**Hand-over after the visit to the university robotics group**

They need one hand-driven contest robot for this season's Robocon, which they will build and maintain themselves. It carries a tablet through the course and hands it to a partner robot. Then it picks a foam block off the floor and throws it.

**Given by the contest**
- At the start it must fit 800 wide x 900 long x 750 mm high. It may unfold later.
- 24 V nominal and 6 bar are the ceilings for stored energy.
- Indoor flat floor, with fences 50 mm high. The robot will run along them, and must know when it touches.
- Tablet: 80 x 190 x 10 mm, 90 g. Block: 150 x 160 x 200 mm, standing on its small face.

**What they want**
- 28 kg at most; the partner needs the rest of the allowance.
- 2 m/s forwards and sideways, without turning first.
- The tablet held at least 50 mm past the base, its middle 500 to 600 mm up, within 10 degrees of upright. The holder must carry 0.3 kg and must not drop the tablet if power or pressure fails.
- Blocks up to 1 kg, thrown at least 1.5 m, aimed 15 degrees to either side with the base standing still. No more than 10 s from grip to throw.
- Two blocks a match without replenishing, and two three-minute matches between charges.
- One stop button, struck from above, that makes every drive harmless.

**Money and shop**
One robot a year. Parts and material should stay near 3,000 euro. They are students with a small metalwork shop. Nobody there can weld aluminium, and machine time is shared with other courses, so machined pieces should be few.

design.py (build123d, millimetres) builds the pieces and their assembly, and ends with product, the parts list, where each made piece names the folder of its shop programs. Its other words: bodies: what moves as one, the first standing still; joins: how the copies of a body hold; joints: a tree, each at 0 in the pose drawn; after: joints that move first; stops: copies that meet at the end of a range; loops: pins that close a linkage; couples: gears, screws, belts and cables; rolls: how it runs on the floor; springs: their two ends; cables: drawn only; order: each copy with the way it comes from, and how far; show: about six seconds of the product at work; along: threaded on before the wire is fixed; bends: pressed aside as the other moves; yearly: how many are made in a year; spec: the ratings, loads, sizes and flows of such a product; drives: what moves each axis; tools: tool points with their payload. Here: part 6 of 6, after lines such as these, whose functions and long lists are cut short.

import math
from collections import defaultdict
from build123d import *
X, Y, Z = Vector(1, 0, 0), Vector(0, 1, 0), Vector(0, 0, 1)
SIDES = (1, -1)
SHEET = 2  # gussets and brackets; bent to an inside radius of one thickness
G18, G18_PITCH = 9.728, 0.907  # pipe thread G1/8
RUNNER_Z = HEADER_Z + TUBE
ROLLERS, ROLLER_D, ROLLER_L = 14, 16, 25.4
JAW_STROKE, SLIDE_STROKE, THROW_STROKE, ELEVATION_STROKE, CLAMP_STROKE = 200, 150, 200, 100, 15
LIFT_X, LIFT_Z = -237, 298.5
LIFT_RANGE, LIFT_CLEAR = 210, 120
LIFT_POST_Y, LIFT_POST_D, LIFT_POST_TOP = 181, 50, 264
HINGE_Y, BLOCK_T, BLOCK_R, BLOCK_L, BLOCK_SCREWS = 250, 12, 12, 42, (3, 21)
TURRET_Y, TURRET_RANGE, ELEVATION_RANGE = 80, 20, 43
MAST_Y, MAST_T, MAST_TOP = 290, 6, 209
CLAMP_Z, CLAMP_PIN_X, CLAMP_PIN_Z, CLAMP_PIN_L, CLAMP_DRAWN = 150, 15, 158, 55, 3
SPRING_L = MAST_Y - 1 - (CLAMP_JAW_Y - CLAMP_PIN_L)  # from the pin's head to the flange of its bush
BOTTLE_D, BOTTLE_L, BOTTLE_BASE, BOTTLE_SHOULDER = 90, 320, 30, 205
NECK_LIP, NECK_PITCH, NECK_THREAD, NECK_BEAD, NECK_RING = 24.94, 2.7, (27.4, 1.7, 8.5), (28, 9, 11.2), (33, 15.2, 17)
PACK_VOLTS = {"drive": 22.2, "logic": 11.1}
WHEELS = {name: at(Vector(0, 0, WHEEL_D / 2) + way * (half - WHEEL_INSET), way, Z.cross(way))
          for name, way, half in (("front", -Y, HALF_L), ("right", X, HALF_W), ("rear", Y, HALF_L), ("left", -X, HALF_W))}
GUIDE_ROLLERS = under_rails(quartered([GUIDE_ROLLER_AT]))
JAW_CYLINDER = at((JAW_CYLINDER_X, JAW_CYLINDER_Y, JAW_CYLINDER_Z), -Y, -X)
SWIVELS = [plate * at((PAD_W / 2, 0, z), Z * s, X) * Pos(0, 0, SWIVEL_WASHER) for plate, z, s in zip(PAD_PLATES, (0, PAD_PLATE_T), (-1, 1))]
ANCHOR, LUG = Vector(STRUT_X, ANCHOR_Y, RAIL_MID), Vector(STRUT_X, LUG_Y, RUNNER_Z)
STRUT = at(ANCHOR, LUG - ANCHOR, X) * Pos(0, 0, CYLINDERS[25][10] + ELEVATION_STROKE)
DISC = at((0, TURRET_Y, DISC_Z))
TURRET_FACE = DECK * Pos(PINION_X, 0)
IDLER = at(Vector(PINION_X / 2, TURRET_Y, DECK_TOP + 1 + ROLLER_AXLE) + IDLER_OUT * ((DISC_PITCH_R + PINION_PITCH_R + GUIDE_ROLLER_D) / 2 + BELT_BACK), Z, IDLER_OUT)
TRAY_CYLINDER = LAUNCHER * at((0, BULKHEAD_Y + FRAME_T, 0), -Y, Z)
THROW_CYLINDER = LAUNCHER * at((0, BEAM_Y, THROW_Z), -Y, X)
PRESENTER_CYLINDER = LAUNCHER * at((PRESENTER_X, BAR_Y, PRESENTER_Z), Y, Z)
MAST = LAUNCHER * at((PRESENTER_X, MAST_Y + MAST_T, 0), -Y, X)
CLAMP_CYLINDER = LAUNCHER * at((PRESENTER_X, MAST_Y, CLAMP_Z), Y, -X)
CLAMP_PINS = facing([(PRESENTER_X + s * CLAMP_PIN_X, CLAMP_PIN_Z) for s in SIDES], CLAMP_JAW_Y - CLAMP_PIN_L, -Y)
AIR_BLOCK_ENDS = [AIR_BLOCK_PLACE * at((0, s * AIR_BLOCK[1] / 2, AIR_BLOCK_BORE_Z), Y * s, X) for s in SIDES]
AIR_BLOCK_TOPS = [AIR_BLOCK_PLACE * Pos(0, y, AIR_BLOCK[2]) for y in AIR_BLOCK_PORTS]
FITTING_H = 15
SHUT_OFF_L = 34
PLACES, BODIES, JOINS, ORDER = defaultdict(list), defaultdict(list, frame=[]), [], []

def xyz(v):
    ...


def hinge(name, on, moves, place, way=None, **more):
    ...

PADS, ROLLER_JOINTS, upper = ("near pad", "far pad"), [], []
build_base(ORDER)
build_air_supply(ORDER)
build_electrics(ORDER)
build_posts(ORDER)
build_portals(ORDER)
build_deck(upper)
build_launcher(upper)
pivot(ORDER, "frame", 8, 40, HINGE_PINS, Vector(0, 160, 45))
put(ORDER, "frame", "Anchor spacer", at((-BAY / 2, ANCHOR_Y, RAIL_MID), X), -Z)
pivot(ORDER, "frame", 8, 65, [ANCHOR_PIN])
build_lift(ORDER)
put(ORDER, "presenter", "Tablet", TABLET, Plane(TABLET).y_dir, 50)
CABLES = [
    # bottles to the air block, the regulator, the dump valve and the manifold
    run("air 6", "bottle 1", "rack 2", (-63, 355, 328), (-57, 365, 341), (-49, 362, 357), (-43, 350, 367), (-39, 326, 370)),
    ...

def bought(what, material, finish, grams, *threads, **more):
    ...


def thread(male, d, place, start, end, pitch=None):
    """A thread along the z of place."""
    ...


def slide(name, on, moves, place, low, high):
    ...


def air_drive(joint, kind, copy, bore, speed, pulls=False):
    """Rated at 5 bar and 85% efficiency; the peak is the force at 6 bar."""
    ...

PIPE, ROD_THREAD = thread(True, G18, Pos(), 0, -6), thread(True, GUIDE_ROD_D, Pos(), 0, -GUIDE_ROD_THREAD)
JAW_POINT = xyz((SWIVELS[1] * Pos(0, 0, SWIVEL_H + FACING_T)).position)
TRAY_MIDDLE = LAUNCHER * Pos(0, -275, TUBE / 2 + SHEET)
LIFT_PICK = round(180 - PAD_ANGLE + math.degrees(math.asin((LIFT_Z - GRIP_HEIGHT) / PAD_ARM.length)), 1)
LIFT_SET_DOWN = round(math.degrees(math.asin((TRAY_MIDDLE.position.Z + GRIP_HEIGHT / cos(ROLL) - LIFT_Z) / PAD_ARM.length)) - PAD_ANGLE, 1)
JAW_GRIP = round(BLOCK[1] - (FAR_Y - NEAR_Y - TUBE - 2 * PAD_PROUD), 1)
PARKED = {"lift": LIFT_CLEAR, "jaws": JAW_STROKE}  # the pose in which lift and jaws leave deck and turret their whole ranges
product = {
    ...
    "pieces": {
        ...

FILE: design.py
        "Relief valve": bought("safety relief valve G1/8, set to 5.9 bar within 0.1 bar", "brass", "brass", 22, PIPE),
        "Fill plug": bought("quick-coupling fill plug G1/8 with check valve", "brass", "nickel", 25, PIPE),
        "Shut-off valve": bought("venting mini ball valve G1/8, male and female, 10 bar", "brass", "nickel", 50, PIPE, thread(False, G18, Pos(), SHUT_OFF_L, SHUT_OFF_L - 7)),
        "Supply manifold": bought("push-in manifold, 7 ports, 6 mm tube, 10 bar", "pbt", "black plastic", 30),
        "Bottle manifold": bought("push-in manifold, 5 ports, 6 mm tube, 10 bar", "pbt", "black plastic", 22),
        "Bottle": bought("PET drink bottle 1.5 L, neck PCO 1881, sleeved in black tape", "PET", "#1e1e24 plastic", 60, thread(True, NECK_THREAD[0], Pos(), BOTTLE_L - NECK_THREAD[1], BOTTLE_L - NECK_THREAD[2], NECK_PITCH)),
        "Bottle tie": bought("cable tie 4.8 x 370", "pa6", "black plastic", 2.2, flexible=True),
        "Drive pack": bought("lithium-polymer battery 6S 22.2 V 5 Ah with protection board and thermistor, XT60 lead", "lithium polymer", "black plastic", 720),
        "Logic pack": bought("lithium-polymer battery 3S 11.1 V 2.2 Ah with protection board and thermistor, XT30 lead", "lithium polymer", "blue plastic", 180),
        **{f"{kind} pack strap": bought("hook-and-loop battery strap 16 mm", "webbing", "black fabric", 4, flexible=True) for kind in ("Drive", "Logic")},
        "Stop button": bought("mushroom head for an emergency stop, 22 mm, latching, twist release", "pa6", "red plastic", 28, thread(True, 22, Pos(), 0, -10, 1.5)),
        "Stop button nut": bought("fixing ring M22 x 1.5", "pa6", "grey plastic", 4, thread(False, 22, Pos(), 0, 6, 1.5)),
        "Stop contacts": bought("contact block for an emergency stop switch, 2 NC, 10 A", "pa6", "grey plastic", 28),
        "Main switch": bought("miniature toggle switch, two poles, 6 A at 28 V DC, bush M6 x 0.75", "steel and phenolic", "nickel", 5, thread(True, 6, Pos(), -SHEET, 6, 0.75)),
        "Switch nut": bought("panel nut M6 x 0.75", "brass", "nickel", 0.4, thread(False, 6, Pos(), 0, 2, 0.75)),
        "Feeler switch": bought("microswitch V3 with wide roller lever, 5 A", "pbt", "dark grey plastic", 9),
        "Reed switch": bought("reed switch for a round air cylinder, normally open, 5 to 30 V", "pbt", "black plastic", 3),
        **{f"Switch band {bore} mm": bought(f"mounting band for a reed switch on a {bore} mm cylinder", "stainless steel", "stainless steel", grams, flexible=True) for bore, grams in ((16, 1), (25, 1.4))},
        "Block sensor": bought("photoelectric sensor, diffuse, NPN, 10 to 30 V, 300 mm", "pbt", "black plastic", 15),
    },
    "bodies": dict(BODIES),
    "joins": JOINS,
    "joints": [
        *[hinge(f"{side} wheel", "frame", f"{side} wheel", place) for side, place in WHEELS.items()],
        hinge("lift", "frame", "lift", Pos(LIFT_X, LIFT_POST_Y, LIFT_Z), -Y, range=[0, LIFT_RANGE]),
        slide("jaws", "lift", "jaw", JAW_CYLINDER, 0, JAW_STROKE),
        *[hinge(pad, body, pad, place) for pad, body, place in zip(PADS, ("jaw", "lift"), SWIVELS)],
        # air in the strut holds the deck up, and without it the deck sinks on to its saddles; the controller keeps deck, turret and lift apart by encoders and reed switches
        hinge("elevation", "frame", "deck", Pos(0, HINGE_Y, RUNNER_Z), -X, range=[0, ELEVATION_RANGE], after=PARKED, holds_by="load"),
        hinge("strut swing", "frame", "strut", Pos(ANCHOR), X),
        {**slide("strut stroke", "strut", "strut rod", STRUT, 0, ELEVATION_STROKE), "after": PARKED},
        hinge("turret", "deck", "turret", DISC, range=[-TURRET_RANGE, TURRET_RANGE], after=PARKED),
        hinge("pinion", "deck", "pinion", TURRET_FACE),
        slide("tray", "turret", "tray", TRAY_CYLINDER, -SLIDE_STROKE, 0),
        slide("throw", "turret", "pusher", THROW_CYLINDER, 0, THROW_STROKE),
        slide("presenter", "turret", "presenter", PRESENTER_CYLINDER, 0, SLIDE_STROKE),
        slide("clamp", "presenter", "clamp", CLAMP_CYLINDER, 0, CLAMP_STROKE - CLAMP_DRAWN),
        *[hinge(f"guide roller {k + 1}", "frame", f"guide roller {k + 1}", place) for k, place in enumerate(GUIDE_ROLLERS)],
        hinge("idler", "deck", "idler", IDLER),  # it is set in its slot to tension the belt, whose run is drawn straight
        *ROLLER_JOINTS,
    ],
    "loops": [{"between": ["strut rod", "deck"], "at": xyz(LUG), "axis": xyz(X)}],
    "couples": [{"follows": "pinion", "drive": "turret", "between": ["Pinion-1", "Turret rim-1"], "belt": "Belt-1"}],
    "stops": [{"joint": "lift", "at": 0, "between": ["Rest peg-1", "Rest cap-1"]}, {"joint": "lift", "at": LIFT_RANGE, "between": ["Stop bumper-2", "Lift post-1"]},
              *[{"joint": "turret", "at": s * TURRET_RANGE, "between": ["Turret rim-1", "Stop bumper-1"]} for s in SIDES]],
    "bends": [[f"Buffer-{k}", f"Stop collar-{k}"] for k in (1, 2)],
    "springs": [{"copy": f"Clamp spring-{k + 1}", "from": ["presenter", xyz((pin * Pos(0, 0, -SPRING_L)).position)], "to": ["clamp", xyz(pin.position)]} for k, pin in enumerate(CLAMP_PINS)],
    # the base goes any way and turns on the spot; this is the diagonal, on which all four wheels drive
    "rolls": {"along": xyz((X + Y).normalized()), "wheels": [[f"{side} wheel", *[f"Roller-{2 * ROLLERS * k + n + 1}" for n in range(2 * ROLLERS)]] for k, side in enumerate(WHEELS)]},
    "drives": [  # the motors' speeds are those under rated load on the pack's voltage; the drivers limit the peaks by current
        *[{"joint": f"{side} wheel", "by": [f"Wheel gearbox-{k + 1}", f"Wheel shaft-{k + 1}"], "rated": 1.7, "peak": 4, "speed": 1880} for k, side in enumerate(WHEELS)],
        {"joint": "lift", "by": ["Lift gearbox-1", "Lift shaft-1"], "rated": 9, "peak": 20, "speed": 250, "brake": True},
        {"joint": "turret", "by": ["Turret gearbox-1", "Turret shaft-1"], "rated": 13, "peak": 20, "speed": 60},
        air_drive("jaws", "Jaw", 1, 16, 500, pulls=True),
        air_drive("strut stroke", "Elevation", 1, 25, 100),
        air_drive("tray", "Slide", 1, 16, 400),
        air_drive("throw", "Throw", 1, 25, 4000),
        air_drive("presenter", "Slide", 2, 16, 300),
        air_drive("clamp", "Clamp", 1, 10, 100),
    ],
    "tools": [{"on": "Swivel pad-1", "at": JAW_POINT, "payload_kg": 1},
              {"on": "Tray cover-1", "at": xyz(TRAY_MIDDLE.position), "payload_kg": 1},
              {"on": "Mast-1", "at": xyz((MAST * Pos(0, MAST_TOP)).position), "payload_kg": 0.3}],
    # Drive rail: 6S pack, 22.2 V, 47 A at the most; on the power board two 40 A relays (18 and 29 A) that close after a precharge,
    #   and a fuse (20, 20 and 15 A) and a 2 x 1.5 mm2 feed for each driver board.
    #   Driver 1 runs the left wheel and the lift, driver 2 the rear and front wheels, driver 3 the right wheel and the turret;
    #   each motor (4 A rated, limited to 9 A; the turret's to 2.2 A) has its own pair, each encoder its own 5 V lead,
    #   and each driver a ribbon to the control board.
    # Logic rail: 3S pack, 11.1 V, 3 A fuse and main switch, then 5 V and 3.3 V on the control board, which takes the orders by radio,
    #   reads the two feelers, the block sensor and the four reed switches, and switches the six valve coils, the dump valve
    #   (0.2 A each) and the lift's brake (0.4 A), one lead to each. There are no fans.
    # The stop button breaks the relays' coils (fused at 0.5 A) with one contact and the rail of the coils with the other: the motors are
    #   cut off and braked, the lift's brake goes on, and the dump valve shuts off the bottles and vents the manifold, so that no cylinder
    #   is driven. The main switch's second pole lies in the relays' coils too.
    # Lift and turret find their zero by creeping against a stop until the current rises: first the lift on its rest, then the turret on its
    #   right stop. The deck rises, and the tray swings left of zero, only while the lift stands at LIFT_CLEAR with "jaws open" closed (PARKED);
    #   lift and jaws move again only with "deck down" closed and the tray at or right of zero. The lift passes LIFT_CLEAR downward only with
    #   "deck down", "tray out" and "pusher home" closed: to its rest with the turret at zero, and to LIFT_SET_DOWN with the turret at its right stop.
    #   There its current falls as the tray takes the block's weight, and it lets the block go before it moves on ("jaws open").
    # Air: five bottles filled to 5.8 bar, air block with relief, fill and shut-off valves, regulator at 5 bar, dump valve with a soft start,
    #   manifold, valves, cylinders. Port A of a valve has the air while its coil is off: pusher, presenter and strut in,
    #   clamp and jaws shut, tray out. The throttles in the valves' exhausts set every speed but the throw's, whose air leaves by the
    #   quick-exhaust valve; they also let the raised deck down slowly when the air is dumped.
    "cables": CABLES,
    "order": ORDER,
    "show": [
        {"move": {"roll": 300, "presenter": SLIDE_STROKE}, "seconds": 0.7},
        {"move": {"clamp": CLAMP_STROKE - CLAMP_DRAWN}, "seconds": 0.2},
        {"move": {"roll": 0, "clamp": 0, "presenter": 0, "lift": LIFT_CLEAR, "jaws": JAW_STROKE}, "seconds": 0.8},
        {"move": {"lift": LIFT_PICK, "turret": TURRET_RANGE}, "seconds": 0.6},
        {"move": {"jaws": JAW_GRIP}, "seconds": 0.2},
        {"move": {"lift": LIFT_SET_DOWN, "near pad": LIFT_SET_DOWN - LIFT_PICK, "far pad": LIFT_PICK - LIFT_SET_DOWN}, "seconds": 1.4},
        {"move": {"jaws": JAW_STROKE}, "seconds": 0.2},
        {"move": {"lift": LIFT_CLEAR}, "seconds": 0.6},
        {"move": {"tray": -SLIDE_STROKE, "turret": 0}, "seconds": 0.5},
        {"move": {"tray": 0, "elevation": ELEVATION_RANGE}, "seconds": 1.1},
        {"move": {"throw": THROW_STROKE}, "seconds": 0.2},
    ],
    "spec": {"grams": 22000,
             "volts": PACK_VOLTS["drive"], "size": [690, None, 505],  # to the top of the bottles
             "flows": [{"of": "air", "bar": 6, "in": xyz((AIR_BLOCK_ENDS[1] * Pos(0, 0, FITTING_H - 2)).position), "out": xyz((AIR_BLOCK_TOPS[1] * Pos(0, 0, FITTING_H - 2)).position), "bore": 4}]},
}
